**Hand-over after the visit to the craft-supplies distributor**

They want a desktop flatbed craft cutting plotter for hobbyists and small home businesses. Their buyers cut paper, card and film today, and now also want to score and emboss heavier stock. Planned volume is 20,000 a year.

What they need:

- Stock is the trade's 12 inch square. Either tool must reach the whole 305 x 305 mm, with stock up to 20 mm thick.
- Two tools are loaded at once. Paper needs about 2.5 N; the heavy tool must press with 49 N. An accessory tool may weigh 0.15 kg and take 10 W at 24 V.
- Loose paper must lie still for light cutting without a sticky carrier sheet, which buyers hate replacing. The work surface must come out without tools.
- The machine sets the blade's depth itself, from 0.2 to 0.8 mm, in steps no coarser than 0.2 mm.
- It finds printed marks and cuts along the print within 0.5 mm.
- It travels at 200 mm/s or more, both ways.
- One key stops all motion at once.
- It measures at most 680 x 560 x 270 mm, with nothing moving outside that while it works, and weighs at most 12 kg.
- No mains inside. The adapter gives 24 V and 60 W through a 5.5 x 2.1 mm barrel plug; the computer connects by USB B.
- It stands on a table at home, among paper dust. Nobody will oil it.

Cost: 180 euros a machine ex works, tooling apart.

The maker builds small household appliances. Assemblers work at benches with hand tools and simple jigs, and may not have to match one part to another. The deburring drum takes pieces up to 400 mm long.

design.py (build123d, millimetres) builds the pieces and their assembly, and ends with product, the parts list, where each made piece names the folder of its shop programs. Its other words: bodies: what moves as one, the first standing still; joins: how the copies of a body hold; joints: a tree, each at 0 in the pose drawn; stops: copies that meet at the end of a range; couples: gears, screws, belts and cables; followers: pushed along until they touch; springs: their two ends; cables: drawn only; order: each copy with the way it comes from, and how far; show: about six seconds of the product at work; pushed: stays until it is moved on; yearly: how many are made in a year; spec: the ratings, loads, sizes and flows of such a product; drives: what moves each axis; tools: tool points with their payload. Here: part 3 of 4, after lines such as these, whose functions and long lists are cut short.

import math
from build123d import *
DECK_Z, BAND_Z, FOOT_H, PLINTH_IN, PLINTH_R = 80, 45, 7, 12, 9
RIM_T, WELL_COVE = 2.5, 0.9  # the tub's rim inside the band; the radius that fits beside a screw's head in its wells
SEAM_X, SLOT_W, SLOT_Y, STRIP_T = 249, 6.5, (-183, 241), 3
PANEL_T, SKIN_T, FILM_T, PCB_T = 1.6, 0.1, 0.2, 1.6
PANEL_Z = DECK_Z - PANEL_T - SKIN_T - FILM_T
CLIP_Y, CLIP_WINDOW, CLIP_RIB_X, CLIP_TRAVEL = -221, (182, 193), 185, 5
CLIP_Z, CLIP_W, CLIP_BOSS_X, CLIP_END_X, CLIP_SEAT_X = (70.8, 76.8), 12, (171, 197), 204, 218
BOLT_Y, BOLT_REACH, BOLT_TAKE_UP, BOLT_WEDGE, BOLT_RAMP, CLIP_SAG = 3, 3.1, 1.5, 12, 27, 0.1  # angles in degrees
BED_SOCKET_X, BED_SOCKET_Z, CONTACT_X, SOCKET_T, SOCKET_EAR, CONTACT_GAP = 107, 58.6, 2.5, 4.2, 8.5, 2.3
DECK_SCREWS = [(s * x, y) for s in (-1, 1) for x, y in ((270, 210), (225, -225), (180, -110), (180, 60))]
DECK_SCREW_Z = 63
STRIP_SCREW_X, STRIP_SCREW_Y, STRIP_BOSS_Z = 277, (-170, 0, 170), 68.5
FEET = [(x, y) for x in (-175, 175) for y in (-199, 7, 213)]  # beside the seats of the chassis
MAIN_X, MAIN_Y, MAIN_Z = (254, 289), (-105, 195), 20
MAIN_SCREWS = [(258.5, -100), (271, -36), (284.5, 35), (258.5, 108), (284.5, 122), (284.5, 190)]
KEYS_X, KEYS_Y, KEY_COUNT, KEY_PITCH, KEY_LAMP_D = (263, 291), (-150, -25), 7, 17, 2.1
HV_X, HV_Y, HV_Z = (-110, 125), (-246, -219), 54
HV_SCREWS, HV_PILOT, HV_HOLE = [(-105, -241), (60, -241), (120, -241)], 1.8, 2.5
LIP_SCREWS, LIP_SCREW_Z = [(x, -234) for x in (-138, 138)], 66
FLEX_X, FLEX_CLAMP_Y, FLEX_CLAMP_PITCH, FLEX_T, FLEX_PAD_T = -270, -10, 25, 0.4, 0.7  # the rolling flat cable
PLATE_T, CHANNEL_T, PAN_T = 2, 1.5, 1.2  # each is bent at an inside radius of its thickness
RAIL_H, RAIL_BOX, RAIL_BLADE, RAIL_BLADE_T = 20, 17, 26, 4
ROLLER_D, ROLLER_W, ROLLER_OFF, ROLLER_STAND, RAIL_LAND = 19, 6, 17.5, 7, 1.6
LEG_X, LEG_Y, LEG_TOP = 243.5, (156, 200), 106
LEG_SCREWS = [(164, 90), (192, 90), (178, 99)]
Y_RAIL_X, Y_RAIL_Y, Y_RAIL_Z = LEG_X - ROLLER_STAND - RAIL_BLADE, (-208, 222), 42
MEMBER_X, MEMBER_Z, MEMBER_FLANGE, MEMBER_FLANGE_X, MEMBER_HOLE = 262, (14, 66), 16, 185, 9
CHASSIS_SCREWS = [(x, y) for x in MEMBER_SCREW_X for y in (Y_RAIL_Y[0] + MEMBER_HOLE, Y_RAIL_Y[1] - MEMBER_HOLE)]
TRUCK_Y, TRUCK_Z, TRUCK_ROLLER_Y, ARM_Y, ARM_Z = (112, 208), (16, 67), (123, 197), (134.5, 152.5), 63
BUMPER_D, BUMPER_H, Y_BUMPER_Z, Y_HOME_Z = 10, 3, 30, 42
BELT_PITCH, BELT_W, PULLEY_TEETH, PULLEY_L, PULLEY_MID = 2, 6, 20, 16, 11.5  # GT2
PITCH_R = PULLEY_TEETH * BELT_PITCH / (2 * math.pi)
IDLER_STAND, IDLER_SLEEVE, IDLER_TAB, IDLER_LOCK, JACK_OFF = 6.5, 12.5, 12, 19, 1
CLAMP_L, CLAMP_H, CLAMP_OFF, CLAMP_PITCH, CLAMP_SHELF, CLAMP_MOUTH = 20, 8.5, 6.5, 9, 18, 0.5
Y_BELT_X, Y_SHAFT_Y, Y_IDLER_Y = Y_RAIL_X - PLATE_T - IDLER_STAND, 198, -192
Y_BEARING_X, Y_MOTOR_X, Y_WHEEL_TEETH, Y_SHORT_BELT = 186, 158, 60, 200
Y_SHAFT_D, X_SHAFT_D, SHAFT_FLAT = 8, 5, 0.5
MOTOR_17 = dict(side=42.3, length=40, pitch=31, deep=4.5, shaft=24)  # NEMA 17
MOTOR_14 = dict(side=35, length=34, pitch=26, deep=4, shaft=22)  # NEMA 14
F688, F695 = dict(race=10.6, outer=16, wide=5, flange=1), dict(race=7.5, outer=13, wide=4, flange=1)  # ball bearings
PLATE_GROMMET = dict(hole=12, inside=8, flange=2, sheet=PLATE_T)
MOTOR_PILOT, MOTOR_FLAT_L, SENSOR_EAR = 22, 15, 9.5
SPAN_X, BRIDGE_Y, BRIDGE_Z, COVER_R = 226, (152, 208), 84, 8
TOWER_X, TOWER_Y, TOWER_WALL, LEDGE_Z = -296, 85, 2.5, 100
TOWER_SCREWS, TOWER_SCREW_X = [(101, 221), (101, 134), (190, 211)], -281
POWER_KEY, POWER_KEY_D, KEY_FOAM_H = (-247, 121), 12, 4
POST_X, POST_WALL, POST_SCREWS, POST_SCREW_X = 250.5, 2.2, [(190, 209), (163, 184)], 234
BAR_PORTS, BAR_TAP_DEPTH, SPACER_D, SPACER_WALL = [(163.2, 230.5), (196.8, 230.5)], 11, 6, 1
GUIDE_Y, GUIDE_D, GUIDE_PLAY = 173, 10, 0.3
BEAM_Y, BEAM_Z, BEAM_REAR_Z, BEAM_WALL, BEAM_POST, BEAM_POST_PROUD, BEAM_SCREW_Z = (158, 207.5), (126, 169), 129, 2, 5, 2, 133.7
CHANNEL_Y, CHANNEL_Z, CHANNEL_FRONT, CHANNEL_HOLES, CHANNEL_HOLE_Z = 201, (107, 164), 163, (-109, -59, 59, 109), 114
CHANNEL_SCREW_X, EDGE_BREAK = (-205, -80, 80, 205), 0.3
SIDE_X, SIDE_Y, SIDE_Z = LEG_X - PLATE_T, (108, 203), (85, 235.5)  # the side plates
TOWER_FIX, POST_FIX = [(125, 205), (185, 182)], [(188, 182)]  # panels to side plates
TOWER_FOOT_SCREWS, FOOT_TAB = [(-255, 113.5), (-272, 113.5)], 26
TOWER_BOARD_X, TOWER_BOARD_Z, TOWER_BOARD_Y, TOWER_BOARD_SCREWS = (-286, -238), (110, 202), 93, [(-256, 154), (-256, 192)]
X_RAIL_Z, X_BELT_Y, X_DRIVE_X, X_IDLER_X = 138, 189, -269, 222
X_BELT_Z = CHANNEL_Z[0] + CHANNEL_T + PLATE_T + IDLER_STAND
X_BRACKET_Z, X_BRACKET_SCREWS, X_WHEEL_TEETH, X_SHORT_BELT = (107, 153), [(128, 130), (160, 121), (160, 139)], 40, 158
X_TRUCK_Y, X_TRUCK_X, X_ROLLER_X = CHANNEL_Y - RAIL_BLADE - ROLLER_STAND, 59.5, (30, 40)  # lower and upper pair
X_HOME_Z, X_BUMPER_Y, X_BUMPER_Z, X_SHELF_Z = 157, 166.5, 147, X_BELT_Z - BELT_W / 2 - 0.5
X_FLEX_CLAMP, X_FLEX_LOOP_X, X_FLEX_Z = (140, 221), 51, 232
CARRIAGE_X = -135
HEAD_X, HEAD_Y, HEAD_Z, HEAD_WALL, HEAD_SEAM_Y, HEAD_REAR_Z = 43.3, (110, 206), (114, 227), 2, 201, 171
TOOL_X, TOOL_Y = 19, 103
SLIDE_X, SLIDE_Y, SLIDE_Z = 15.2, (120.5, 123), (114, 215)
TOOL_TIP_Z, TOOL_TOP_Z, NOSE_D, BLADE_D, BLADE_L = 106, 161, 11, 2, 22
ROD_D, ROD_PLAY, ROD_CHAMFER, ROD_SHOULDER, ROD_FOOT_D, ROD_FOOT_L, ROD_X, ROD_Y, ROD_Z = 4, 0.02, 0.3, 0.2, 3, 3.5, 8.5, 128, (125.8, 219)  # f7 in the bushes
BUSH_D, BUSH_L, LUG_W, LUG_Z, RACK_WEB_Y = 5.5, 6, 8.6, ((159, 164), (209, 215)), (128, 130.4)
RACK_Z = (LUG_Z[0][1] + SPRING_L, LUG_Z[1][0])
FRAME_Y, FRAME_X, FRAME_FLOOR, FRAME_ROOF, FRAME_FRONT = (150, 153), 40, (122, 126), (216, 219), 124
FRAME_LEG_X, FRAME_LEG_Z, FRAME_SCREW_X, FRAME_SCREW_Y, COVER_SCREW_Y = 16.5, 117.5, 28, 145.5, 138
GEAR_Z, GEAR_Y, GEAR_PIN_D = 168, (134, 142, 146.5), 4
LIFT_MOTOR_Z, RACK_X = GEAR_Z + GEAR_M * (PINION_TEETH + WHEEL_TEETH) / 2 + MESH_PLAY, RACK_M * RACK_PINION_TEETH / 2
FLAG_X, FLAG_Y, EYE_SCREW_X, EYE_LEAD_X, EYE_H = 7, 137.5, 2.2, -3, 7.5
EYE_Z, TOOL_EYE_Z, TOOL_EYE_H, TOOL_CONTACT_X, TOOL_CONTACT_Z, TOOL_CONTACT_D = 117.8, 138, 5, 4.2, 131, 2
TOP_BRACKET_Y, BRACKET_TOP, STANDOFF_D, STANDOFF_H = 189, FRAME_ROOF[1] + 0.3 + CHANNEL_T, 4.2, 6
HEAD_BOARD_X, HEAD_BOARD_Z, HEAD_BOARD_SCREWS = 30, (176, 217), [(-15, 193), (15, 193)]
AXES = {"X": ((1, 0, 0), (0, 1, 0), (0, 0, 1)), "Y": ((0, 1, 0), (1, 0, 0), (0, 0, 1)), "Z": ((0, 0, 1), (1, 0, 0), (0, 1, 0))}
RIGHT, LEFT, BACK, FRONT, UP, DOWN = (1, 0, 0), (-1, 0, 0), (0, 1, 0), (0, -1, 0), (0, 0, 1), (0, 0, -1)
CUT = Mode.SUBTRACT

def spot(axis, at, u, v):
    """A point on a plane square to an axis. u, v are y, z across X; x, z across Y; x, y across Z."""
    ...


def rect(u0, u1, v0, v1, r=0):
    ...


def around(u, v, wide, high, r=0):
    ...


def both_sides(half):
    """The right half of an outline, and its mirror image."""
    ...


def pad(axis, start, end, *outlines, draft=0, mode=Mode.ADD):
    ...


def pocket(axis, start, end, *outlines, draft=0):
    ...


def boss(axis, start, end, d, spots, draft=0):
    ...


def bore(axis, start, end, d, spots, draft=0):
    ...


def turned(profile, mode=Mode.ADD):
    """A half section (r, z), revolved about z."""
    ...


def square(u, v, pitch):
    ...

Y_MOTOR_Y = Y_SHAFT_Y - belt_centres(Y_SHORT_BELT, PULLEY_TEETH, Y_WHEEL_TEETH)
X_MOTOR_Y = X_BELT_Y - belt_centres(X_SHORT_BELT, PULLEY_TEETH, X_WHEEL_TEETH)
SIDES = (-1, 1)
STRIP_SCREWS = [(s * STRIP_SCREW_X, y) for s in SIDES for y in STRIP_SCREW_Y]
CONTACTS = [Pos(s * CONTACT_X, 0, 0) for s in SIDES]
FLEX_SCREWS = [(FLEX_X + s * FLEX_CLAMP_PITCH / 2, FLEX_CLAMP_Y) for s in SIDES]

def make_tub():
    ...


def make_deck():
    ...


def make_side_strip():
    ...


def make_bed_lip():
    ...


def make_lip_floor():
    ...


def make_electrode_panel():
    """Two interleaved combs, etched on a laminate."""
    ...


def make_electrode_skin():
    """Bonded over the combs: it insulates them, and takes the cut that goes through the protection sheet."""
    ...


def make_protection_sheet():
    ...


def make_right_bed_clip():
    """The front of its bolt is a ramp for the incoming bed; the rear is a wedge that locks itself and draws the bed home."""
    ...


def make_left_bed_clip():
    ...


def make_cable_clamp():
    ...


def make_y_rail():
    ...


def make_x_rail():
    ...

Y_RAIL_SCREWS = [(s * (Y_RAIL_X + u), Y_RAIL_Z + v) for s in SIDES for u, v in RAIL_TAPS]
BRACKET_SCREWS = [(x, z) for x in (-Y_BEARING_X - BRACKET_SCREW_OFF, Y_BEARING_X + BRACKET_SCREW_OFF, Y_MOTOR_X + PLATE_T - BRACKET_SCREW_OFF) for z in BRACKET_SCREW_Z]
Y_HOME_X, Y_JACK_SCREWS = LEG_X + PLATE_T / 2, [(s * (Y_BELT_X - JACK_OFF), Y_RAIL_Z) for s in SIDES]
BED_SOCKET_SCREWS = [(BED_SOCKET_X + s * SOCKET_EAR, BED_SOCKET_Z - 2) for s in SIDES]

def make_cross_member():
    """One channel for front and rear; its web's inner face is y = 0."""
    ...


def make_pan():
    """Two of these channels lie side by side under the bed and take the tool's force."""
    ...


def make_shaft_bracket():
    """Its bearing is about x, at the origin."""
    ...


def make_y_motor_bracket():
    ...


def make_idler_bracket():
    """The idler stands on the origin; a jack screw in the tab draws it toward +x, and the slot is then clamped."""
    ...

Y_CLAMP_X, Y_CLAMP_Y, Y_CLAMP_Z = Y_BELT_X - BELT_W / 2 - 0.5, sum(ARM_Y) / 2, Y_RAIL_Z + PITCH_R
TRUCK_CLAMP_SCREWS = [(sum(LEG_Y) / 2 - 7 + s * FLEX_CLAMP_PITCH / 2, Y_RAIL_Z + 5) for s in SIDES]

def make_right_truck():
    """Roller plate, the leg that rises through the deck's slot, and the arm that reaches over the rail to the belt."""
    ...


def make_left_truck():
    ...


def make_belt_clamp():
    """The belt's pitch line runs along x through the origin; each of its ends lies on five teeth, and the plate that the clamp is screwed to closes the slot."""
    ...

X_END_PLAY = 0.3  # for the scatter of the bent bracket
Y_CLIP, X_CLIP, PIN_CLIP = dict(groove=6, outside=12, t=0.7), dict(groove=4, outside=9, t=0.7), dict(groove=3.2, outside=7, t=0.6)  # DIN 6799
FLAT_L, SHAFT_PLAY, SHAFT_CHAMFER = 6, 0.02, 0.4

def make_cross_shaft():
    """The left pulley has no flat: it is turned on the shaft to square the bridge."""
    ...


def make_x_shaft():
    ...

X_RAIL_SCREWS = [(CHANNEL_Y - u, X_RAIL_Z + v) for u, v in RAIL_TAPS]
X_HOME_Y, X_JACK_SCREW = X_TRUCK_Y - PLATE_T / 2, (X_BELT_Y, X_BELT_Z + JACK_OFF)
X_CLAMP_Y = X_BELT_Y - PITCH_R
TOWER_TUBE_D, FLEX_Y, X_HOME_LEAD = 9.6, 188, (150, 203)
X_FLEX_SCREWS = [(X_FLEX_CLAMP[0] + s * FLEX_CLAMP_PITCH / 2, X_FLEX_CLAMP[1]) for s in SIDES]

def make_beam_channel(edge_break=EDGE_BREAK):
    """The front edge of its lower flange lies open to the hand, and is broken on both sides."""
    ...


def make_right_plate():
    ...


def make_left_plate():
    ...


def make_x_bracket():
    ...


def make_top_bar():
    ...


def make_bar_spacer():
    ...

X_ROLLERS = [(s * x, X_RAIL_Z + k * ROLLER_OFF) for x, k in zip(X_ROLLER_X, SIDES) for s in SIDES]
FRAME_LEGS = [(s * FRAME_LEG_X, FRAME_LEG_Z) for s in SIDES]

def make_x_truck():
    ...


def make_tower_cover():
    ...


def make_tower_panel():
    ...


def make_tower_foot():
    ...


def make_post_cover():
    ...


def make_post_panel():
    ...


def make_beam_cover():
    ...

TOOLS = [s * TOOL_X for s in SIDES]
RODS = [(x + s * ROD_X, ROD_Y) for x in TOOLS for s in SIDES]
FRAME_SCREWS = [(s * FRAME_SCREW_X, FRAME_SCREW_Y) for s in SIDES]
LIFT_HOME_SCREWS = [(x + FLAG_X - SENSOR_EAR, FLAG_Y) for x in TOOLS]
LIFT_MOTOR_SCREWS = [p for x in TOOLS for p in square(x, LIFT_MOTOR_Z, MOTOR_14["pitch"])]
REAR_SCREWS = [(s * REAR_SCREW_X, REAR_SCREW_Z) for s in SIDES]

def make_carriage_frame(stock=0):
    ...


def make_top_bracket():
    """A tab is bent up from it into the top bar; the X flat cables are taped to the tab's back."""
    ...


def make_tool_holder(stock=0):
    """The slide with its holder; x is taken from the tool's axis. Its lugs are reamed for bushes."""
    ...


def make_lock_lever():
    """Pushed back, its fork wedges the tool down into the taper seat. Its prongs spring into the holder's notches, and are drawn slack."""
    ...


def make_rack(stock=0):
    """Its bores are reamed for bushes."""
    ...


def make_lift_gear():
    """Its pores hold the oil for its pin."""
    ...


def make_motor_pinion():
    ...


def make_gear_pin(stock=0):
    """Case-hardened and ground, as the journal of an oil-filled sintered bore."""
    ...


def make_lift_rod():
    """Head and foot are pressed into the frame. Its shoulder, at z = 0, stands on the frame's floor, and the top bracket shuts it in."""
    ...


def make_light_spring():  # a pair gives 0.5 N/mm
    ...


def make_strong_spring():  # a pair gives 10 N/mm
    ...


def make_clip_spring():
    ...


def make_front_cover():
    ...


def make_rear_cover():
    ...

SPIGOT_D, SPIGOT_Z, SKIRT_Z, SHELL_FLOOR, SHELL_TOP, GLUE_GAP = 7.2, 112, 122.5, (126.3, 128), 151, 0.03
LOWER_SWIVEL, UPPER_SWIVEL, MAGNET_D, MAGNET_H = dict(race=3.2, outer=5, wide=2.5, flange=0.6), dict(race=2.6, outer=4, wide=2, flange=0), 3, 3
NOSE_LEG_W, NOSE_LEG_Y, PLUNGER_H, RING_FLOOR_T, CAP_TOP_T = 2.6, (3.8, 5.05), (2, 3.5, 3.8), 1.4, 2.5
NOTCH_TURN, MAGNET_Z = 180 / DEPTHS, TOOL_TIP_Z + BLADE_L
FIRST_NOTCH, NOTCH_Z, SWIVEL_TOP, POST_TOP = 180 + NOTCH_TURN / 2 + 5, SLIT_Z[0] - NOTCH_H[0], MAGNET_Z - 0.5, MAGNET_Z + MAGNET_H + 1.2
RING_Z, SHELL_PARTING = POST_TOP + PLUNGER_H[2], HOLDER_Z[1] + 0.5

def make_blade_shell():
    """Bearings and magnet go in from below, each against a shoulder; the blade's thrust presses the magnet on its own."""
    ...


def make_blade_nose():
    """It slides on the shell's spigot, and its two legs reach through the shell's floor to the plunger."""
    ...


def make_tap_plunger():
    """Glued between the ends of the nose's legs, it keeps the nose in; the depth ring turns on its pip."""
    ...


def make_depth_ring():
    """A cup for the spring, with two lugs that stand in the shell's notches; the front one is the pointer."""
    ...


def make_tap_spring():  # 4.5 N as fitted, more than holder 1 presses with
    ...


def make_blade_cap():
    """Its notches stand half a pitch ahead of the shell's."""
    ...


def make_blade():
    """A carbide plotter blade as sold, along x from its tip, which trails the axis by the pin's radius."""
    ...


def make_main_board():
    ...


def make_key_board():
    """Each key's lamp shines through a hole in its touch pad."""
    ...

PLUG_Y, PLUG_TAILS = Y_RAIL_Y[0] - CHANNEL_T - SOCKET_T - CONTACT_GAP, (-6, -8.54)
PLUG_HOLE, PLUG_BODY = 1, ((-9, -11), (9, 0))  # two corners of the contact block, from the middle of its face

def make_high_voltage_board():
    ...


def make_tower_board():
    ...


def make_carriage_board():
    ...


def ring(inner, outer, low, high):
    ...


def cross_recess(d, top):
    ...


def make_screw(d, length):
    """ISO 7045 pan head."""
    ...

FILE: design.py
def make_tapping_screw(d, length):
    head, high = {2.2: (4.2, 1.8), 2.9: (5.5, 2.4)}[d]
    with BuildPart() as screw:
        turned([(0, -length), (0.1 * d, -length), (d / 2, 0.8 * d - length), (d / 2, 0), (head / 2, 0), (head / 2, 0.58 * high), (0.33 * head, high), (0, high)])
        cross_recess(d, high)
    return screw.part


def make_button_screw():
    """ISO 7380 M4 x 6."""
    with BuildPart() as screw:
        turned([(0, -6), (1.6, -6), (2, -5.6), (2, 0), (3.8, 0), (3.8, 0.4), (3, 1.5), (1.7, 2.2), (0, 2.2)])
        with BuildSketch(Plane.XY.offset(2.2)):
            RegularPolygon(1.25, 6, major_radius=False)
        extrude(amount=-1.4, mode=CUT)
    return screw.part


def make_nut(d):
    """ISO 4032."""
    flats, high = {3: (5.5, 2.4), 4: (7, 3.2)}[d]
    with BuildPart() as nut:
        with BuildSketch():
            RegularPolygon(flats / 2, 6, major_radius=False)
            Circle(d / 2, mode=CUT)
        extrude(amount=high)
    return nut.part


def make_stud(length):
    """Self-clinching, M3; z = 0 is flush with the sheet's far face."""
    with BuildPart() as stud:
        turned([(0, 0), (1.5, 0), (1.5, length - 0.4), (1.15, length), (0, length)])
    return stud.part


def make_bush():
    """Wrapped steel, lined with bronze and PTFE."""
    inner, outer = ROD_D / 2, BUSH_D / 2 + 0.02
    with BuildPart() as bush:
        turned([(inner + 0.15, 0), (outer - 0.2, 0), (outer, 0.5), (outer, BUSH_L - 0.5), (outer - 0.2, BUSH_L), (inner + 0.15, BUSH_L), (inner, BUSH_L - 0.15), (inner, 0.15)])
    return bush.part


def make_clamp_pad():
    """Squeezed to 0.7 of its thickness on two flat cables."""
    with BuildPart() as foam:
        pad("Z", 2 * FLEX_T, 2 * FLEX_T + FLEX_PAD_T, around(0, 0, FLEX_CLAMP_PITCH - 8, 8))
    return foam.part


def make_e_clip(groove, outside, t):
    with BuildPart() as clip:
        add(ring(groove, outside, 0, t))
        pocket("Z", 0, t, [(0, -0.42 * groove), (outside, -0.6 * groove), (outside, 0.6 * groove), (0, 0.42 * groove)])
    return clip.part


def make_standoff():
    """Self-clinching; its knurl bites into the sheet."""
    r = STANDOFF_D / 2
    with BuildPart() as standoff:
        turned([(1.5, 0), (r + 0.04, 0), (r + 0.04, CHANNEL_T - 0.2), (r, CHANNEL_T), (r, STANDOFF_H), (1.5, STANDOFF_H)])
    return standoff.part


def make_rubber_foot(d, high):
    with BuildPart() as foot:
        turned([(0, 0), (d / 2, 0), (0.42 * d, -high), (0, -high)])
    return foot.part


def make_grommet(hole, inside, flange, sheet):
    """The sheet's outer face is z = 0."""
    with BuildPart() as grommet:
        with Locations((0, 0, flange / 2), (0, 0, -sheet - flange / 2)):
            Cylinder(hole / 2 + 2, flange)
        fillet(grommet.edges(), 0.4 * flange)
        boss("Z", 0, -sheet, hole, [(0, 0)])
        bore("Z", flange, -sheet - flange, inside, [(0, 0)])
        fillet(grommet.edges().filter_by(GeomType.CIRCLE).filter_by(lambda e: abs(e.radius - inside / 2) < 0.01), 0.2 * flange)
    return grommet.part


def make_outer_ring(race, outer, wide, flange):
    """Of a ball bearing; z = 0 is the seat of its flange, or its face. The groove is the balls' track."""
    r, mid = race / 2 + 0.05, flange - wide / 2
    rim = [(outer / 2 + flange, flange), (outer / 2 + flange, 0)] if flange else []
    with BuildPart() as part:
        turned([(r, flange), *rim, (outer / 2, 0), (outer / 2, flange - wide + 0.15), (outer / 2 - 0.15, flange - wide), (r, flange - wide), (r, mid - wide / 6), (r + wide / 6, mid), (r, mid + wide / 6)])
    return part.part


def make_inner_ring(bore_d, race, outer, wide, flange):
    r, mid = race / 2, flange - wide / 2
    with BuildPart() as part:
        turned([(bore_d / 2, flange), (bore_d / 2, flange - wide), (r, flange - wide), (r, mid - wide / 6), (r + wide / 6, mid), (r, mid + wide / 6), (r, flange)])
    return part.part


def make_roller_tyre():
    """Acetal on the outer ring of a 694 bearing, with a 90 degree groove."""
    r, w, apex = ROLLER_D / 2, ROLLER_W / 2, ROLLER_OFF - RAIL_H / 2 - RAIL_LAND / 2 - 0.02
    with BuildPart() as tyre:
        turned([(3.5, -w), (r, -w), (r, apex - r), (apex + 0.2, -0.2), (apex + 0.2, 0.2), (r, r - apex), (r, w), (3.5, w)])
    return tyre.part


def belt_grooves(teeth, low):
    with BuildSketch(Plane.XY.offset(low)) as grooves:
        with PolarLocations(teeth * BELT_PITCH / (2 * math.pi) - 0.25, teeth):
            Rectangle(1.5, 1.3)
    extrude(grooves.sketch, amount=BELT_W + 1, mode=CUT)

def make_pulley(teeth, bore_d):
    """GT2 pulley; its hub ends on z = 0. Of its two set screws only the one along x is drawn"""
    r = teeth * BELT_PITCH / (2 * math.pi) - 0.25
    hub, flange = max(8, min(r, 12.5)), max(8, r + 2)
    with BuildPart() as pulley:
        turned([(bore_d / 2, 0), (hub, 0), (hub, 7), (flange, 7), (flange, 8), (r, 8), (r, 15), (flange, 15), (flange, PULLEY_L), (bore_d / 2, PULLEY_L)])
        belt_grooves(teeth, 8)
        bore("X", 0, hub, 3, [(0, 3.5)])
    return pulley.part


def make_set_screw():
    """ISO 4026 M3 x 4."""
    with BuildPart() as screw:
        turned([(0, -4), (1.1, -4), (1.5, -3.6), (1.5, 0), (0, 0)])
        with BuildSketch():
            RegularPolygon(0.75, 6, major_radius=False)
        extrude(amount=-1.5, mode=CUT)
    return screw.part


def make_idler():
    r, z = PITCH_R - 0.25, IDLER_STAND
    with BuildPart() as idler:
        turned([(2.55, z - 4.3), (8, z - 4.3), (8, z - 3.5), (r, z - 3.5), (r, z + 3.5), (8, z + 3.5), (8, z + 4.3), (2.55, z + 4.3)])
        belt_grooves(PULLEY_TEETH, z - 3.5)
    return idler.part


def make_belt(teeth_1, teeth_2, centres):
    """A GT2 belt in place: pulley 1 at the origin, pulley 2 on +x."""
    r1, r2 = (n * BELT_PITCH / (2 * math.pi) for n in (teeth_1, teeth_2))
    a = math.asin((r1 - r2) / centres)
    run = centres * math.cos(a)
    length = 2 * run + r1 * (math.pi + 2 * a) + r2 * (math.pi - 2 * a)

    def point(s, h):
        if s < run:
            return (r1 + h) * math.sin(a) + s * math.cos(a), (r1 + h) * math.cos(a) - s * math.sin(a)
        if (s := s - run) < r2 * (math.pi - 2 * a):
            return centres + (r2 + h) * math.sin(a + s / r2), (r2 + h) * math.cos(a + s / r2)
        if (s := s - r2 * (math.pi - 2 * a)) < run:
            return centres + (r2 + h) * math.sin(a) - s * math.cos(a), -(r2 + h) * math.cos(a) - s * math.sin(a)
        return -(r1 + h) * math.sin((s - run) / r1 - a), -(r1 + h) * math.cos((s - run) / r1 - a)

    count = round(length / BELT_PITCH)
    teeth = [point((k + 0.5) * length / count + u, h) for k in range(count) for u, h in ((-0.6, -0.22), (-0.35, -0.96), (0.35, -0.96), (0.6, -0.22))]
    top1, top2, back = point(0, 0.38), point(run, 0.38), 0.38
    with BuildPart() as belt:
        with BuildLine() as outside:
            Line(top1, top2)
            ThreePointArc(top2, (centres + r2 + back, 0), (top2[0], -top2[1]))
            Line((top2[0], -top2[1]), (top1[0], -top1[1]))
            ThreePointArc((top1[0], -top1[1]), (-r1 - back, 0), top1)
        extrude(Face(outside.wire(), [Wire.make_polygon(teeth)]).moved(Location((0, 0, -BELT_W / 2))), amount=BELT_W, dir=UP)
    return belt.part


def make_motor(side, length, pitch, deep, shaft):
    """Hybrid stepper: its flange is z = 0, its socket is at -y."""
    h, c = side / 2, side / 10
    octagon = lambda h, c: both_sides([(h - c, -h), (h, c - h), (h, h - c), (h - c, h)])
    with BuildPart() as motor:
        pad("Z", 0, -8, octagon(h, c))
        pad("Z", -8, 9 - length, octagon(h - 0.2, c + 1.5))
        pad("Z", 9 - length, -length, octagon(h, c))
        boss("Z", 0, 2, MOTOR_PILOT, [(0, 0)])
        pad("Z", 1 - length, 8 - length, rect(-6, 6, -h - 4, -h))
        bore("Z", 2, 3 - length, X_SHAFT_D + 0.1, [(0, 0)])
        bore("Z", -9, 10 - length, 0.6 * side + 0.1, [(0, 0)])
        bore("Z", 0, -deep, 3, square(0, 0, pitch))
    return motor.part


def make_rotor(side, length, pitch, deep, shaft):
    with BuildPart() as rotor:
        boss("Z", 3.1 - length, shaft, X_SHAFT_D, [(0, 0)])
        chamfer(rotor.edges().group_by(Axis.Z)[-1], 0.3)
        boss("Z", -9.1, 10.1 - length, 0.6 * side - 0.3, [(0, 0)])
        pocket("Z", shaft - MOTOR_FLAT_L, shaft, rect(X_SHAFT_D / 2 - SHAFT_FLAT, X_SHAFT_D, -3, 3))
    return rotor.part


def make_home_sensor():
    """Slotted photo interrupter; it stands on z = 0 and its ear is at -x."""
    with BuildPart() as sensor:
        pad("Y", -3, 3, [(-13, 0), (5.5, 0), (5.5, 10), (2, 10), (2, 2), (-2, 2), (-2, 10), (-5.5, 10), (-5.5, 5), (-13, 5)])
        bore("Z", 0, 5, 3, [(-SENSOR_EAR, 0)])
    return sensor.part


def make_work_sensor():
    """Reflective, with a lens; it stands on z = 0 and looks toward -y."""
    with BuildPart() as sensor:
        pad("Z", 0, 10, around(0, 0, 16, EYE_H, 1))
        bore("Y", -EYE_H / 2, 0.75 - EYE_H / 2, 3, [(-2, 7.8), (2, 7.8)])
        bore("Z", 0, 5, 3, [(EYE_SCREW_X, 0)])
    return sensor.part


def make_tool_sensor():
    """Reflective; it stands on z = 0 and looks along z at the tool's rib."""
    with BuildPart() as sensor:
        pad("Z", 0, 7, around(0, 0, 16, TOOL_EYE_H, 1))
        pocket("Z", 7, 6.5, around(0, 0, 2, 3))
        bore("Z", 0, 5, 3, [(EYE_SCREW_X, 0)])
    return sensor.part


def make_spring_pin(d, barrel, plunger):
    """Its barrel ends on z = 0, and its plunger stands out so far; the solder tail is at the other end."""
    r = 0.3 * d
    with BuildPart() as pin:
        turned([(0, -barrel - 2.5), (0.5, -barrel - 2.5), (0.5, -barrel), (d / 2, -barrel), (d / 2, 0), (r, 0), (r, plunger), (0, plunger)])
        fillet(pin.edges().group_by(Axis.Z)[-1], 0.8 * r)
    return pin.part


def make_bed_pin():
    """Half way through its stroke of 4."""
    return make_spring_pin(2.5, SOCKET_T + 6, CONTACT_GAP)


def make_bed_socket():
    """Its flange stands on z = 0."""
    with BuildPart() as socket:
        pad("Z", 0, SOCKET_T, around(0, -1, 2 * SOCKET_EAR + 7, 9, 1))
        pad("Z", 0, -6, around(0, 0, 2 * CONTACT_X + 4.2, 4.2, 2))
        add([p * Pos(0, 0, SOCKET_T) * make_bed_pin() for p in CONTACTS], mode=CUT)
        bore("Z", 0, SOCKET_T, 3, [(s * SOCKET_EAR, -2) for s in SIDES])
    return socket.part


def make_bed_contact():
    """A face for the spring pin, and two tails that are soldered through the board."""
    with BuildPart() as contact:
        pad("X", -2, 2, [(0, 0), (0, 6.5), (-0.6, 6.5), (-0.6, 0.6), (-10, 0.6), (-10, 0)])
        pad("Z", 0, -PCB_T - 1.4, *[around(0, y, 0.6, 0.6) for y in PLUG_TAILS])
    return contact.part


def make_bed_plug():
    (x0, y0), (x1, y1) = PLUG_BODY
    with BuildPart() as plug:
        pad("Z", 0, 8, rect(x0, x1, y0, y1, 0.5))
        add([p * make_bed_contact() for p in CONTACTS], mode=CUT)
    return plug.part


# ---------------------------------------------------------------- placing
def put(point, z_dir=UP, x_dir=None):
    """A place whose z axis points along z_dir."""
    return Location(Plane(tuple(point), x_dir=x_dir or (RIGHT if not z_dir[0] else BACK), z_dir=z_dir))


def row(axis, at, way, spots):
    """Places on a plane across the axis, their z axis along it (way 1) or against it (-1)."""
    return [put(spot(axis, at, *s), tuple(way * c for c in AXES[axis][0])) for s in spots]


def on_carriage(spots):
    return [(CARRIAGE_X + u, v) for u, v in spots]


def side(s):
    return (s, 0, 0)


Y_ROLLERS = [(s, y, Y_RAIL_Z + k * ROLLER_OFF) for s in SIDES for k in SIDES for y in TRUCK_ROLLER_Y]  # each side: the lower pair, then the upper
ROLLER_PLACES = [put((s * (LEG_X - ROLLER_STAND), y, z), side(-s)) for s, y, z in Y_ROLLERS] + row("Y", X_TRUCK_Y + ROLLER_STAND, 1, on_carriage(X_ROLLERS))
LOWER_ROLLERS, UPPER_ROLLERS = ([p for k, p in enumerate(ROLLER_PLACES) if k % 4 // 2 == n] for n in (0, 1))
V_ROLLERS, PLAIN_ROLLERS = ROLLER_PLACES[:4] + ROLLER_PLACES[8:], ROLLER_PLACES[4:8]  # the left truck guides the bridge; the right one floats sideways and takes up its width
IDLER_PLACES = [put((s * Y_RAIL_X, Y_IDLER_Y, Y_RAIL_Z), side(-s), FRONT) for s in SIDES] + [put((X_IDLER_X, X_BELT_Y, CHANNEL_Z[0] + CHANNEL_T))]
CLAMP_PLACES = [put((s * Y_CLAMP_X, Y_CLAMP_Y, Y_CLAMP_Z), side(s), (0, s, 0)) for s in SIDES] + [put((CARRIAGE_X, X_CLAMP_Y, X_SHELF_Z), UP, LEFT)]
Y_MOTOR_PLACE, X_MOTOR_PLACE = put((Y_MOTOR_X, Y_MOTOR_Y, Y_RAIL_Z), RIGHT), put((X_DRIVE_X, X_MOTOR_Y, X_BRACKET_Z[1]), DOWN, LEFT)
LIFT_MOTOR_PLACES = [put((CARRIAGE_X + x, FRAME_Y[1], LIFT_MOTOR_Z), FRONT, LEFT) for x in TOOLS]
Y_PULLEY_PLACES = [put((s * (Y_BELT_X - PULLEY_MID), Y_SHAFT_Y, Y_RAIL_Z), side(s), FRONT) for s in SIDES]
Y_WHEEL_PLACE = put((Y_MOTOR_X + MOTOR_17["shaft"], Y_SHAFT_Y, Y_RAIL_Z), LEFT, FRONT)
X_WHEEL_PLACE = put((X_DRIVE_X, X_BELT_Y, X_BRACKET_Z[1] - MOTOR_17["shaft"]), UP, LEFT)
SMALL_PULLEY_PLACES = [m * Pos(0, 0, MOTOR_17["shaft"]) * Rot(180, 0, 0) for m in (Y_MOTOR_PLACE, X_MOTOR_PLACE)] + [put((X_DRIVE_X, X_BELT_Y, X_BELT_Z + PULLEY_MID), DOWN, LEFT)]
Y_FLAT, X_FLAT = Y_SHAFT_D / 2 - SHAFT_FLAT, X_SHAFT_D / 2 - SHAFT_FLAT
SET_SCREW_PLACES = [p * put((r + 4, 0, 3.5), RIGHT) for p, r in zip([*Y_PULLEY_PLACES, Y_WHEEL_PLACE, *SMALL_PULLEY_PLACES, X_WHEEL_PLACE], [(Y_SHAFT_D - SHAFT_PLAY) / 2, Y_FLAT, Y_FLAT] + 4 * [X_FLAT])]
Y_BEARING_PLACES = [put((s * (Y_BEARING_X + PLATE_T), Y_SHAFT_Y, Y_RAIL_Z), side(s)) for s in SIDES]
X_BEARING_PLACES = [put((X_DRIVE_X, X_BELT_Y, z), way) for z, way in zip(X_BRACKET_Z, (DOWN, UP))]
HOME_PLACES = [put((Y_HOME_X, Y_RAIL_Y[1], Y_HOME_Z), FRONT, LEFT), put((-SIDE_X, X_HOME_Y, X_HOME_Z), RIGHT, FRONT)] + [put((CARRIAGE_X + x + FLAG_X, FLAG_Y, FRAME_ROOF[0] - 0.2), DOWN) for x in TOOLS]
EYE_PLACES = [put((CARRIAGE_X + x, SLIDE_Y[0], z), FRONT) for z in (EYE_Z, TOOL_EYE_Z) for x in TOOLS]
BUSH_Z = (LUG_Z[0][0], LUG_Z[1][0], RACK_Z[0], RACK_Z[1] - BUSH_L)  # the slide's, then the rack's
TOOL_CONTACT_PLACES = [put((CARRIAGE_X + TOOL_X + s * TOOL_CONTACT_X, TOOL_Y + 7.4, TOOL_CONTACT_Z), FRONT) for s in SIDES]
GUIDE_PLACE = put((CARRIAGE_X, GUIDE_Y, BRACKET_TOP - CHANNEL_T + STANDOFF_H))
HEAD_BOARD_Y = TOP_BRACKET_Y + STANDOFF_H
TOOL_PLACE = Pos(CARRIAGE_X - TOOL_X, TOOL_Y, 0)
CLIP_PLACES = [Pos(0, CLIP_Y, 0) * Rot(0, 0, 90 - 90 * s) for s in SIDES]
CABLE_CLAMP_PLACES = [put((FLEX_X, FLEX_CLAMP_Y, MAIN_Z)), put((-LEG_X - PLATE_T, sum(LEG_Y) / 2 - 7, TRUCK_CLAMP_SCREWS[0][1]), LEFT), put((-LEG_X, *X_FLEX_CLAMP), LEFT)]
SOCKET_PLACE, PLUG_PLACE = put((BED_SOCKET_X, Y_RAIL_Y[0] - CHANNEL_T, BED_SOCKET_Z), FRONT), Pos(BED_SOCKET_X, PLUG_Y, HV_Z + PCB_T)
SPRING_Z = LUG_Z[0][1]

if __name__ == "__main__":
    m3 = {length: make_screw(3, length) for length in (5, 6, 8, 12, 25)}
    m4, button, nut, small_nut, stud = make_screw(4, 16), make_button_screw(), make_nut(4), make_nut(3), make_stud(18)
    tapping, tapping_short, tapping_small = make_tapping_screw(2.9, 9.5), make_tapping_screw(2.9, 6.5), make_tapping_screw(2.2, 6.5)
    spring_pin, bed_contact, clamp_pad, pin_clip = make_bed_pin(), make_bed_contact(), make_clamp_pad(), make_e_clip(**PIN_CLIP)
    strip, pan, clip_spring, member, y_rail, shaft_bracket = make_side_strip(), make_pan(), make_clip_spring(), make_cross_member(), make_y_rail(), make_shaft_bracket()
    idler_bracket, belt_clamp, cable_clamp, spacer = make_idler_bracket(), make_belt_clamp(), make_cable_clamp(), make_bar_spacer()
    holder, lever, rack, gear, pinion, gear_pin, rod = make_tool_holder(), make_lock_lever(), make_rack(), make_lift_gear(), make_motor_pinion(), make_gear_pin(), make_lift_rod()
    light_spring, strong_spring, foot, bumper = make_light_spring(), make_strong_spring(), make_rubber_foot(20, FOOT_H), make_rubber_foot(BUMPER_D, BUMPER_H)
    motor, rotor, lift_motor, lift_rotor = make_motor(**MOTOR_17), make_rotor(**MOTOR_17), make_motor(**MOTOR_14), make_rotor(**MOTOR_14)
    tyre, roller_hub, idler, idler_sleeve = make_roller_tyre(), ring(4, 6.9, -ROLLER_STAND, ROLLER_W / 2), make_idler(), ring(3, 5, 0, IDLER_SLEEVE)
    plain_tyre = ring(7, 2 * ROLLER_OFF - RAIL_H - 0.02, -ROLLER_W / 2, ROLLER_W / 2)
    y_pulley, small_pulley, set_screw = make_pulley(PULLEY_TEETH, Y_SHAFT_D), make_pulley(PULLEY_TEETH, X_SHAFT_D), make_set_screw()
    y_belt, y_outer, y_inner = make_belt(PULLEY_TEETH, PULLEY_TEETH, Y_SHAFT_Y - Y_IDLER_Y), make_outer_ring(**F688), make_inner_ring(Y_SHAFT_D, **F688)
    x_outer, x_inner, y_e_clip, x_e_clip = make_outer_ring(**F695), make_inner_ring(X_SHAFT_D, **F695), make_e_clip(**Y_CLIP), make_e_clip(**X_CLIP)
    washer, standoff, bush, tool_contact = ring(3.2, 9, 0, 0.8), make_standoff(), make_bush(), make_spring_pin(TOOL_CONTACT_D + 0.08, 5, 1.9)
    home_sensor, tool_sensor, carriage = make_home_sensor(), make_tool_sensor(), Pos(CARRIAGE_X, 0, 0)
    lifts = [Pos(CARRIAGE_X + x, 0, 0) for x in TOOLS]
    assembly = Compound(children=[
        Location() * make_tub(),  # Tub-1
        *[p * foot for p in row("Z", FOOT_H, 1, FEET)],  # Rubber foot
        Location() * make_deck(),  # Deck-1
        *[p * tapping for p in row("Z", DECK_SCREW_Z - RIM_T, -1, DECK_SCREWS)],  # Deck screw
        *[Rot(0, 0, 90 - 90 * s) * strip for s in SIDES],  # Side strip
        *[p * tapping for p in row("Z", STRIP_BOSS_Z - RIM_T, -1, STRIP_SCREWS)],  # Strip screw
        put((0, sum(KEYS_Y), DECK_Z - STRIP_T), DOWN) * make_key_board(),  # Key board-1
        Pos(0, CLIP_Y, 0) * make_left_bed_clip(),  # Left bed clip-1
        Pos(0, CLIP_Y, 0) * make_right_bed_clip(),  # Right bed clip-1
        *[p * put((CLIP_END_X, 0, sum(CLIP_Z) / 2), RIGHT) * clip_spring for p in CLIP_PLACES],  # Clip spring
        *[p * put((x, 0, CLIP_Z[0] - CLIP_SAG), DOWN) * washer for p in CLIP_PLACES for x in CLIP_BOSS_X],  # Clip washer
        *[p * put((x, 0, CLIP_Z[0] - CLIP_SAG - 0.8), DOWN) * tapping_short for p in CLIP_PLACES for x in CLIP_BOSS_X],  # Clip screw
        Pos(0, 0, MAIN_Z) * make_main_board(),  # Main board-1
        *[p * tapping for p in row("Z", MAIN_Z + PCB_T, 1, MAIN_SCREWS)],  # Main board screw
        *[p * cable_clamp for p in CABLE_CLAMP_PLACES],  # Cable clamp
        *[p * clamp_pad for p in CABLE_CLAMP_PLACES],  # Clamp pad
        *[p * tapping for p in row("Z", MAIN_Z + 3, 1, FLEX_SCREWS)],  # Tub clamp screw
        *[p * m3[6] for p in row("X", -LEG_X - PLATE_T - 3, -1, TRUCK_CLAMP_SCREWS)],  # Truck clamp screw
        Location() * make_bed_lip(),  # Bed lip-1
        Location() * make_lip_floor(),  # Lip floor-1
        *[p * tapping for p in row("Z", LIP_SCREW_Z - 2, -1, LIP_SCREWS)],  # Lip screw
        Pos(0, 0, HV_Z) * make_high_voltage_board(),  # High voltage board-1
        *[p * tapping_small for p in row("Z", HV_Z + PCB_T, 1, HV_SCREWS)],  # High voltage board screw
        PLUG_PLACE * make_bed_plug(),  # Bed plug-1
        *[PLUG_PLACE * p * bed_contact for p in CONTACTS],  # Bed plug contact
        Pos(0, 0, PANEL_Z) * make_electrode_panel(),  # Electrode panel-1
        Pos(0, 0, PANEL_Z + PANEL_T) * make_electrode_skin(),  # Electrode skin-1
        Pos(0, 0, DECK_Z - FILM_T) * make_protection_sheet(),  # Protection sheet-1
        SOCKET_PLACE * make_bed_socket(),  # Bed socket-1
        *[SOCKET_PLACE * p * Pos(0, 0, SOCKET_T) * spring_pin for p in CONTACTS],  # Bed socket pin
        *[p * m3[5] for p in row("Y", Y_RAIL_Y[0], 1, BED_SOCKET_SCREWS)],  # Bed socket screw
        *[Pos(0, y, 0) * Rot(0, 0, turn) * member for y, turn in zip(Y_RAIL_Y, (180, 0))],  # Cross member
        *[put((s * Y_RAIL_X, Y_RAIL_Y[0], Y_RAIL_Z), (0, 0, -s), BACK) * y_rail for s in SIDES],  # Y rail
        *[p * m3[8] for y, s in zip(Y_RAIL_Y, SIDES) for p in row("Y", y + s * CHANNEL_T, s, Y_RAIL_SCREWS)],  # Y rail screw
        *[p * pan for p in (Location(), Pos(0, sum(Y_RAIL_Y), 0) * Rot(0, 0, 180))],  # Pan
        *[p * m3[6] for p in row("Z", MEMBER_Z[1] + PAN_T, 1, CHASSIS_SCREWS)],  # Pan screw
        *[p * m3[6] for p in row("Z", MEMBER_Z[0] - RIM_T, -1, CHASSIS_SCREWS)],  # Chassis screw
        *[put((s * Y_HOME_X, y, Y_BUMPER_Z), (0, k, 0)) * bumper for y, k in zip(Y_RAIL_Y, SIDES) for s in SIDES],  # Y bumper
        *[Pos(s * Y_BEARING_X, Y_SHAFT_Y, Y_RAIL_Z) * Rot(0, 90 - 90 * s, 0) * shaft_bracket for s in SIDES],  # Shaft bracket
        Pos(Y_MOTOR_X, Y_SHAFT_Y, Y_RAIL_Z) * make_y_motor_bracket(),  # Y motor bracket-1
        *[p * m3[6] for p in row("Y", Y_RAIL_Y[1] + CHANNEL_T, 1, BRACKET_SCREWS)],  # Y bracket screw
        put((0, Y_SHAFT_Y, Y_RAIL_Z), RIGHT, FRONT) * make_cross_shaft(),  # Cross shaft-1
        *[p * y_outer for p in Y_BEARING_PLACES],  # Y bearing outer ring
        *[p * y_inner for p in Y_BEARING_PLACES],  # Y bearing inner ring
        *[p * Pos(0, 0, 1) * y_e_clip for p in Y_BEARING_PLACES],  # Y shaft clip
        *[p * y_pulley for p in Y_PULLEY_PLACES],  # Y pulley
        Y_WHEEL_PLACE * make_pulley(Y_WHEEL_TEETH, Y_SHAFT_D),  # Y large pulley-1
        *[p * small_pulley for p in SMALL_PULLEY_PLACES],  # Small pulley
        X_WHEEL_PLACE * make_pulley(X_WHEEL_TEETH, X_SHAFT_D),  # X large pulley-1
        *[p * set_screw for p in SET_SCREW_PLACES],  # Set screw
        *[p * motor for p in (Y_MOTOR_PLACE, X_MOTOR_PLACE)],  # Axis motor
        *[p * rotor for p in (Y_MOTOR_PLACE, X_MOTOR_PLACE)],  # Axis motor rotor
        *[m * p * m3[6] for m in (Y_MOTOR_PLACE, X_MOTOR_PLACE) for p in row("Z", PLATE_T, 1, square(0, 0, MOTOR_17["pitch"]))],  # Axis motor screw
        put((Y_MOTOR_X + MOTOR_17["shaft"] - PULLEY_MID, Y_MOTOR_Y, Y_RAIL_Z), RIGHT) * make_belt(PULLEY_TEETH, Y_WHEEL_TEETH, Y_SHAFT_Y - Y_MOTOR_Y),  # Y motor belt-1
        *[put((s * Y_BELT_X, Y_IDLER_Y, Y_RAIL_Z), RIGHT) * y_belt for s in SIDES],  # Y belt
        *[p * idler_bracket for p in IDLER_PLACES],  # Idler bracket
        *[p * Pos(0, 0, PLATE_T) * idler for p in IDLER_PLACES],  # Idler
        *[p * Pos(0, 0, PLATE_T) * idler_sleeve for p in IDLER_PLACES],  # Idler sleeve
        *[p * stud for p in IDLER_PLACES],  # Idler stud
        *[p * Pos(0, 0, PLATE_T + IDLER_SLEEVE) * small_nut for p in IDLER_PLACES],  # Idler nut
        *[p * Pos(-IDLER_LOCK, 0, PLATE_T) * m3[6] for p in IDLER_PLACES[:2]],  # Idler lock screw
        IDLER_PLACES[2] * Pos(-IDLER_LOCK, 0, -CHANNEL_T) * make_stud(8),  # Idler lock stud-1
        IDLER_PLACES[2] * Pos(-IDLER_LOCK, 0, PLATE_T) * small_nut,  # Idler lock nut-1
        *[p * m3[8] for p in row("Y", Y_RAIL_Y[0] - CHANNEL_T, -1, Y_JACK_SCREWS)],  # Y tension screw
        put((LEG_X, *X_JACK_SCREW), RIGHT) * m3[12],  # X tension screw-1
        Location() * make_left_truck(),  # Left truck-1
        Location() * make_right_truck(),  # Right truck-1
        *[p * tyre for p in V_ROLLERS],  # Roller
        *[p * plain_tyre for p in PLAIN_ROLLERS],  # Plain roller
        *[p * roller_hub for p in V_ROLLERS],  # Roller hub
        *[p * roller_hub for p in PLAIN_ROLLERS],  # Plain roller hub
        *[p * Pos(0, 0, ROLLER_W / 2) * m4 for p in UPPER_ROLLERS],  # Upper roller screw
        *[p * Pos(0, 0, ROLLER_W / 2) * m4 for p in LOWER_ROLLERS],  # Lower roller screw
        *[p * Pos(0, 0, -ROLLER_STAND - PLATE_T - 3.2) * nut for p in LOWER_ROLLERS],  # Roller nut
        *[p * belt_clamp for p in CLAMP_PLACES],  # Belt clamp
        *[c * p * tapping for c in CLAMP_PLACES for p in row("Z", -PLATE_T, -1, [(s * CLAMP_PITCH / 2, CLAMP_OFF) for s in SIDES])],  # Belt clamp screw
        *[p * home_sensor for p in HOME_PLACES],  # Home sensor
        *[p * put((-SENSOR_EAR, 0, -t), DOWN) * m3[6] for p, t in zip(HOME_PLACES, (CHANNEL_T, PLATE_T))],  # Axis sensor screw
        *[p * button for s in SIDES for p in row("X", s * (LEG_X + PLATE_T), s, LEG_SCREWS)],  # Leg screw
        Location() * make_left_plate(),  # Left side plate-1
        put((-LEG_X, *X_HOME_LEAD), LEFT) * make_grommet(**PLATE_GROMMET),  # Sensor lead grommet-1
        *[p * m3[6] for p in row("X", -LEG_X - 3, -1, X_FLEX_SCREWS)],  # Plate clamp screw
        Location() * make_right_plate(),  # Right side plate-1
        Location() * make_beam_channel(),  # Beam channel-1
        put((SIDE_X, CHANNEL_Y, X_RAIL_Z), UP, LEFT) * make_x_rail(),  # X rail-1
        *[p * m3[6] for p in row("Y", CHANNEL_Y + CHANNEL_T, 1, [(x, X_RAIL_Z) for x in CHANNEL_SCREW_X])],  # Channel screw
        *[p * m3[8] for s in SIDES for p in row("X", s * LEG_X, s, X_RAIL_SCREWS)],  # X rail screw
        *[put((s * SIDE_X, X_BUMPER_Y, X_BUMPER_Z), side(s)) * bumper for s in SIDES],  # X bumper
        Location() * make_x_bracket(),  # X drive bracket-1
        *[p * m3[5] for p in row("X", -SIDE_X, 1, X_BRACKET_SCREWS)],  # X bracket screw
        put((X_DRIVE_X, X_BELT_Y, 0), UP, LEFT) * make_x_shaft(),  # X shaft-1
        *[p * x_outer for p in X_BEARING_PLACES],  # X bearing outer ring
        *[p * x_inner for p in X_BEARING_PLACES],  # X bearing inner ring
        *[p * Pos(0, 0, 1 + play) * x_e_clip for p, play in zip(X_BEARING_PLACES, (X_END_PLAY, 0))],  # X shaft clip
        put((X_DRIVE_X, X_MOTOR_Y, X_BRACKET_Z[1] - MOTOR_17["shaft"] + PULLEY_MID), UP, BACK) * make_belt(PULLEY_TEETH, X_WHEEL_TEETH, X_BELT_Y - X_MOTOR_Y),  # X motor belt-1
        put((X_DRIVE_X, X_BELT_Y, X_BELT_Z)) * make_belt(PULLEY_TEETH, PULLEY_TEETH, X_IDLER_X - X_DRIVE_X),  # X belt-1
        put((0, TOWER_BOARD_Y - PCB_T, 0), BACK, LEFT) * make_tower_board(),  # Tower board-1
        *[p * m3[5] for p in row("Y", TOWER_BOARD_Y - PCB_T, -1, TOWER_BOARD_SCREWS)],  # Tower board screw
        put((POWER_KEY[0], TOWER_BOARD_Y - PCB_T, POWER_KEY[1]), FRONT) * ring(0, 10, 0, KEY_FOAM_H),  # Key foam-1
        Location() * make_top_bar(),  # Top bar-1
        *[p * spacer for s in SIDES for p in row("X", s * SPAN_X, s, BAR_PORTS)],  # Bar spacer
        *[p * m3[25] for s in SIDES for p in row("X", s * LEG_X, s, BAR_PORTS)],  # Top bar screw
        Location() * make_tower_cover(),  # Tower cover-1
        Location() * make_tower_panel(),  # Tower panel-1

        *[p * tapping for p in row("X", TOWER_SCREW_X + 1.6, 1, TOWER_SCREWS)],  # Tower screw
        Location() * make_tower_foot(),  # Tower foot-1
        *[p * tapping for p in row("Z", LEDGE_Z + PLATE_T, 1, TOWER_FOOT_SCREWS)],  # Tower foot screw
        Location() * make_post_cover(),  # Post cover-1
        Location() * make_post_panel(),  # Post panel-1
        *[p * tapping for p in row("X", POST_SCREW_X - 1.6, -1, POST_SCREWS)],  # Post screw
        *[p * tapping for p in row("X", -LEG_X, -1, TOWER_FIX) + row("X", LEG_X, 1, POST_FIX)],  # Panel screw
        Location() * make_beam_cover(),  # Beam cover-1
        put((0, CHANNEL_Y + CHANNEL_T + 2.5, BEAM_SCREW_Z), BACK) * m3[8],  # Beam cover screw-1
        carriage * make_x_truck(),  # X truck-1
        carriage * make_carriage_frame(),  # Carriage frame-1
        *[carriage * p * m3[6] for p in row("Y", X_TRUCK_Y - PLATE_T - 3, -1, FRAME_LEGS)],  # Frame screw
        *[p * lift_motor for p in LIFT_MOTOR_PLACES],  # Lift motor
        *[p * lift_rotor for p in LIFT_MOTOR_PLACES],  # Lift motor rotor
        *[carriage * p * m3[6] for p in row("Y", FRAME_Y[0], -1, LIFT_MOTOR_SCREWS)],  # Lift motor screw
        *[p * Pos(0, 0, MOTOR_14["shaft"] - MOTOR_FLAT_L) * pinion for p in LIFT_MOTOR_PLACES],  # Motor pinion
        *[p * put((0, GEAR_Y[2], GEAR_Z), FRONT) * gear for p in lifts],  # Lift gear
        *[p * put((0, GEAR_Y[0] - 0.2, GEAR_Z), FRONT) * gear_pin for p in lifts],  # Gear pin
        *[p * put((0, FRAME_Y[1] + 3, GEAR_Z), BACK) * pin_clip for p in lifts],  # Gear pin clip
        *[p * rack for p in lifts],  # Rack
        *[p * holder for p in lifts],  # Tool holder
        *[p * Pos(s * ROD_X, ROD_Y, z) * bush for p in lifts for z in BUSH_Z for s in SIDES],  # Bush
        *[p * Pos(0, TOOL_Y, 0) * lever for p in lifts],  # Lock lever
        *[carriage * p * rod for p in row("Z", ROD_Z[0], 1, RODS)],  # Lift rod
        *[carriage * p * light_spring for p in row("Z", SPRING_Z, 1, RODS[:2])],  # Light spring
        *[carriage * p * strong_spring for p in row("Z", SPRING_Z, 1, RODS[2:])],  # Strong spring
        EYE_PLACES[0] * make_work_sensor(),  # Mark sensor-1
        EYE_PLACES[1] * make_work_sensor(),  # Thickness sensor-1
        *[p * tool_sensor for p in EYE_PLACES[2:]],  # Tool sensor
        *[p * put((EYE_SCREW_X, 0, SLIDE_Y[0] - SLIDE_Y[1]), DOWN) * m3[6] for p in EYE_PLACES],  # Optical sensor screw
        *[p * tool_contact for p in TOOL_CONTACT_PLACES],  # Tool contact
        carriage * make_top_bracket(),  # Top bracket-1
        *[carriage * p * tapping for p in row("Z", BRACKET_TOP, 1, FRAME_SCREWS)],  # Top bracket screw
        *[carriage * p * m3[8] for p in row("Z", FRAME_ROOF[1] + 0.2, 1, LIFT_HOME_SCREWS)],  # Lift sensor screw
        *[carriage * p * standoff for p in row("Z", BRACKET_TOP - CHANNEL_T, 1, [(0, GUIDE_Y)]) + row("Y", TOP_BRACKET_Y, 1, HEAD_BOARD_SCREWS)],  # Standoff
        GUIDE_PLACE * ring(5.3, GUIDE_D, 0, 4),  # Guide roller-1
        GUIDE_PLACE * ring(3, 5.2, 0, 4),  # Guide roller hub-1
        GUIDE_PLACE * Pos(0, 0, 4) * m3[8],  # Guide roller screw-1
        put((CARRIAGE_X, HEAD_BOARD_Y, 0), BACK, LEFT) * make_carriage_board(),  # Carriage board-1
        *[carriage * p * m3[6] for p in row("Y", HEAD_BOARD_Y + PCB_T, 1, HEAD_BOARD_SCREWS)],  # Carriage board screw
        carriage * make_front_cover(),  # Carriage front cover-1
        carriage * put((0, COVER_SCREW_Y, HEAD_Z[0]), DOWN) * tapping,  # Front cover screw-1
        carriage * make_rear_cover(),  # Carriage rear cover-1
        *[carriage * p * m3[5] for p in row("Y", TOP_BRACKET_Y + CHANNEL_T + 1.8, 1, REAR_SCREWS)],  # Rear cover screw
        TOOL_PLACE * make_blade_shell(),  # Blade shell-1
        TOOL_PLACE * make_blade_nose(),  # Blade nose-1
        TOOL_PLACE * make_tap_plunger(),  # Tap plunger-1
        TOOL_PLACE * make_depth_ring(),  # Depth ring-1
        TOOL_PLACE * Pos(0, 0, RING_Z + RING_FLOOR_T) * make_tap_spring(),  # Tap spring-1
        TOOL_PLACE * make_blade_cap(),  # Blade cap-1
        TOOL_PLACE * Pos(0, 0, SWIVEL_TOP) * make_outer_ring(**UPPER_SWIVEL),  # Upper swivel outer ring-1
        TOOL_PLACE * Pos(0, 0, SWIVEL_TOP) * make_inner_ring(BLADE_D, **UPPER_SWIVEL),  # Upper swivel inner ring-1
        TOOL_PLACE * put((0, 0, SPIGOT_Z), DOWN) * make_outer_ring(**LOWER_SWIVEL),  # Lower swivel outer ring-1
        TOOL_PLACE * put((0, 0, SPIGOT_Z), DOWN) * make_inner_ring(BLADE_D, **LOWER_SWIVEL),  # Lower swivel inner ring-1
        TOOL_PLACE * Pos(0, 0, MAGNET_Z) * ring(0, MAGNET_D, 0, MAGNET_H),  # Blade magnet-1
        TOOL_PLACE * put((0, 0, TOOL_TIP_Z), BACK, UP) * make_blade(),  # Blade-1
    ])


# ---------------------------------------------------------------- product
def copies(name, *which):
    """copies("Pin", 3): Pin-1 to Pin-3; copies("Pin", 2, 3): Pin-2 and Pin-3."""
    return [f"{name}-{k}" for k in range(which[0] if len(which) > 1 else 1, which[-1] + 1)]


def made(names, material, finish, **more):
    return {n: {"folder": n.lower().replace(" ", "_"), "material": material, "finish": finish, **more} for n in names}


def bought(names, what, **more):
    return {n: {"bought": what, **more} for n in names}


def unit(name, what, material, finish, grams, **more):
    return {name: {"bought": what, "material": material, "finish": finish, "grams": grams, **more}}


def tapped(spots, z0, z1):
    return [{"male": False, "d": 3, "pitch": 0.5, "from": [*s, z0], "to": [*s, z1]} for s in spots]


def pulley_unit(name, teeth, bore_d, grams):
    thread = {"male": False, "d": 3, "pitch": 0.5, "from": [bore_d / 2, 0, 3.5], "to": [8, 0, 3.5]}
    return unit(name, f"timing pulley GT2, {teeth} teeth, 6 mm belt, bore {bore_d}", "aluminium 6061", "aluminium", grams, threads=[thread])


def belt_unit(name, kind, length, finish):
    return unit(name, f"timing belt GT2, 2 mm pitch, 6 wide, {kind}, {length:.0f} long", "rubber", finish, round(length / 135, 1), flexible=True)


def hinge(name, on, place, **more):
    return {"name": name, "type": "hinge", "on": on, "moves": name, "at": list(place.position), "axis": list(place.z_axis.direction), **more}


def slide(name, on, moves, at, axis, span, **more):
    return {"name": name, "type": "slide", "on": on, "moves": moves, "at": list(at), "axis": list(axis), "range": list(span), **more}


def step(names, way, travel=30, **more):
    return {"put": [names] if isinstance(names, str) else names, "from": list(way), "travel": travel, **more}


def first(name):
    return {"put": [name]}


def group(name, *steps):
    return {"group": name, "steps": list(steps)}


def fit_rollers(n, way):
    """The four rollers of truck n, which come from that way."""
    wheels = [step([name, name.replace("-", " hub-")], way) for name in ROLLERS[4 * n - 4:4 * n]]
    screws = step(copies("Upper roller screw", 2 * n - 1, 2 * n) + copies("Lower roller screw", 2 * n - 1, 2 * n), way)
    return [*wheels, screws, step(copies("Roller nut", 2 * n - 1, 2 * n), [-c for c in way])]


def fit_idler(n, way):
    return [group(f"idler {n}", first(f"Idler bracket-{n}"), step(f"Idler stud-{n}", [-c for c in way]), step([f"Idler-{n}", f"Idler sleeve-{n}"], way), step(f"Idler nut-{n}", way)), step(f"@idler {n}", way, 20)]


def fit_clamp(n, way):
    return [group(f"clamp {n}", first(f"Cable clamp-{n}"), step(f"Clamp pad-{n}", [-c for c in way])), step(f"@clamp {n}", way, 50)]


def fit_lift(n, spring, sensor):
    """The springs stand on the lower bushes, and hold the rack against the upper lugs until the rods go in."""
    k = 8 * n - 8
    rack = group(f"rack {n}", first(f"Rack-{n}"), step(copies("Bush", k + 5, k + 6), DOWN, 12), step(copies("Bush", k + 7, k + 8), UP, 12))
    contacts = [step(copies("Tool contact", 2), BACK, 40)] if n == 2 else []
    return [group(f"slide {n}", first(f"Tool holder-{n}"), step(copies("Bush", k + 1, k + 2), DOWN, 12), step(copies("Bush", k + 3, k + 4), UP, 12), *contacts, step(f"Lock lever-{n}", FRONT),
                  step([sensor, f"Tool sensor-{n}"], FRONT), step([f"Optical sensor screw-{n}", f"Optical sensor screw-{n + 2}"], BACK),
                  {"put": copies(spring, 2), "path": [[0, 0, 3], [0, 30, 0]]}, rack, step(f"@rack {n}", BACK)), step(f"@slide {n}", FRONT, 60)]


WHITE, STEEL, AXIS_MOTOR = "#f1f0f6 plastic", "zinc steel", "NEMA stepper motor 17, 42 x 40, D shaft 5, 0.42 N m, 1.7 A"
LIFT_MOTOR, ROLLER = "NEMA stepper motor 14, 35 x 34, D shaft 5, 0.18 N m, 0.8 A", "V-groove roller 4 x 19 x 6, acetal on ball bearing 694"
PLAIN_ROLLER, IDLER = "plain roller 4 x 15 x 6, acetal on ball bearing 624", "idler pulley GT2, 20 teeth, on ball bearings, bore 3"
SWIVEL, FLANGED_SWIVEL = "miniature ball bearing 672ZZ 2 x 4 x 2", "flanged miniature ball bearing MF52 2 x 5 x 2.5"
Y_BEARING, X_BEARING = "flanged ball bearing F688 8 x 16 x 5", "flanged ball bearing F695 5 x 13 x 4"
SOCKET, PLUG = "spring-pin connector, 2 poles, stroke 4, 24 V 1 A", "contact block for spring pins, 2 poles, through-hole"
PIECES = {
    **made(["Tub", "Deck", "Side strip", "Bed lip", "Lip floor", "Tower cover", "Tower panel", "Tower foot", "Post cover", "Post panel", "Beam cover",
            "Carriage front cover", "Carriage rear cover", "Blade shell", "Blade nose", "Blade cap", "Tap plunger", "Cable clamp"], "ABS", WHITE),
    **made(["Left bed clip", "Right bed clip", "Depth ring"], "acetal (POM)", WHITE),
    **made(["Lift gear"], "sintered steel", "steel"),
    **made(["Motor pinion"], "stainless steel 304", "steel"),
    **made(["Lock lever"], "acetal (POM)", WHITE, flexible=True),
    **made(["Tool holder"], "PBT-GF30", WHITE),
    **made(["Carriage frame", "Belt clamp", "Rack"], "PBT-GF30", "black plastic"),
    **made(["Protection sheet", "Electrode skin"], "PET", "#f1f1f7 plastic"),
    **made(["Cross member", "Pan", "Top bracket"], "galvanised steel DX51D", STEEL),
    **made(["Shaft bracket", "Y motor bracket", "Idler bracket", "Left truck", "Right truck", "X truck", "Left side plate", "Right side plate", "X drive bracket"], "galvanised steel DX51D", STEEL),
    **made(["Beam channel"], "steel DC01", "nickel steel"),
    **made(["Y rail", "X rail", "Top bar"], "aluminium 6063-T6", "aluminium"),
    **made(["Bar spacer"], "mild steel S235", STEEL),
    **made(["Cross shaft", "X shaft"], "free-cutting steel 11SMnPb30", "steel"),
    **made(["Lift rod"], "stainless steel 420", "ground steel"),
    **made(["Gear pin"], "case-hardening steel 16MnCr5", "steel"),
    **made(["Light spring", "Strong spring", "Clip spring", "Tap spring"], "spring steel", "steel"),
    **made(["Main board", "Key board", "High voltage board", "Tower board", "Carriage board"], "FR4", "green plastic"),
    **made(["Electrode panel"], "FR4", WHITE),
    **bought(["Deck screw", "Strip screw", "Main board screw", "Tub clamp screw", "Lip screw", "Belt clamp screw", "Tower screw", "Tower foot screw", "Post screw", "Panel screw",
              "Top bracket screw", "Front cover screw"], "TAPPING 2.9x9.5"),
    **bought(["Clip screw"], "TAPPING 2.9x6.5"), **bought(["High voltage board screw"], "TAPPING 2.2x6.5"),
    # Screws and nuts that clamp metal on metal go in with medium thread lock, the set screws too; none is used on ABS.
    **bought(["Bed socket screw", "X bracket screw", "Tower board screw", "Rear cover screw"], "ISO7045 M3x5"),
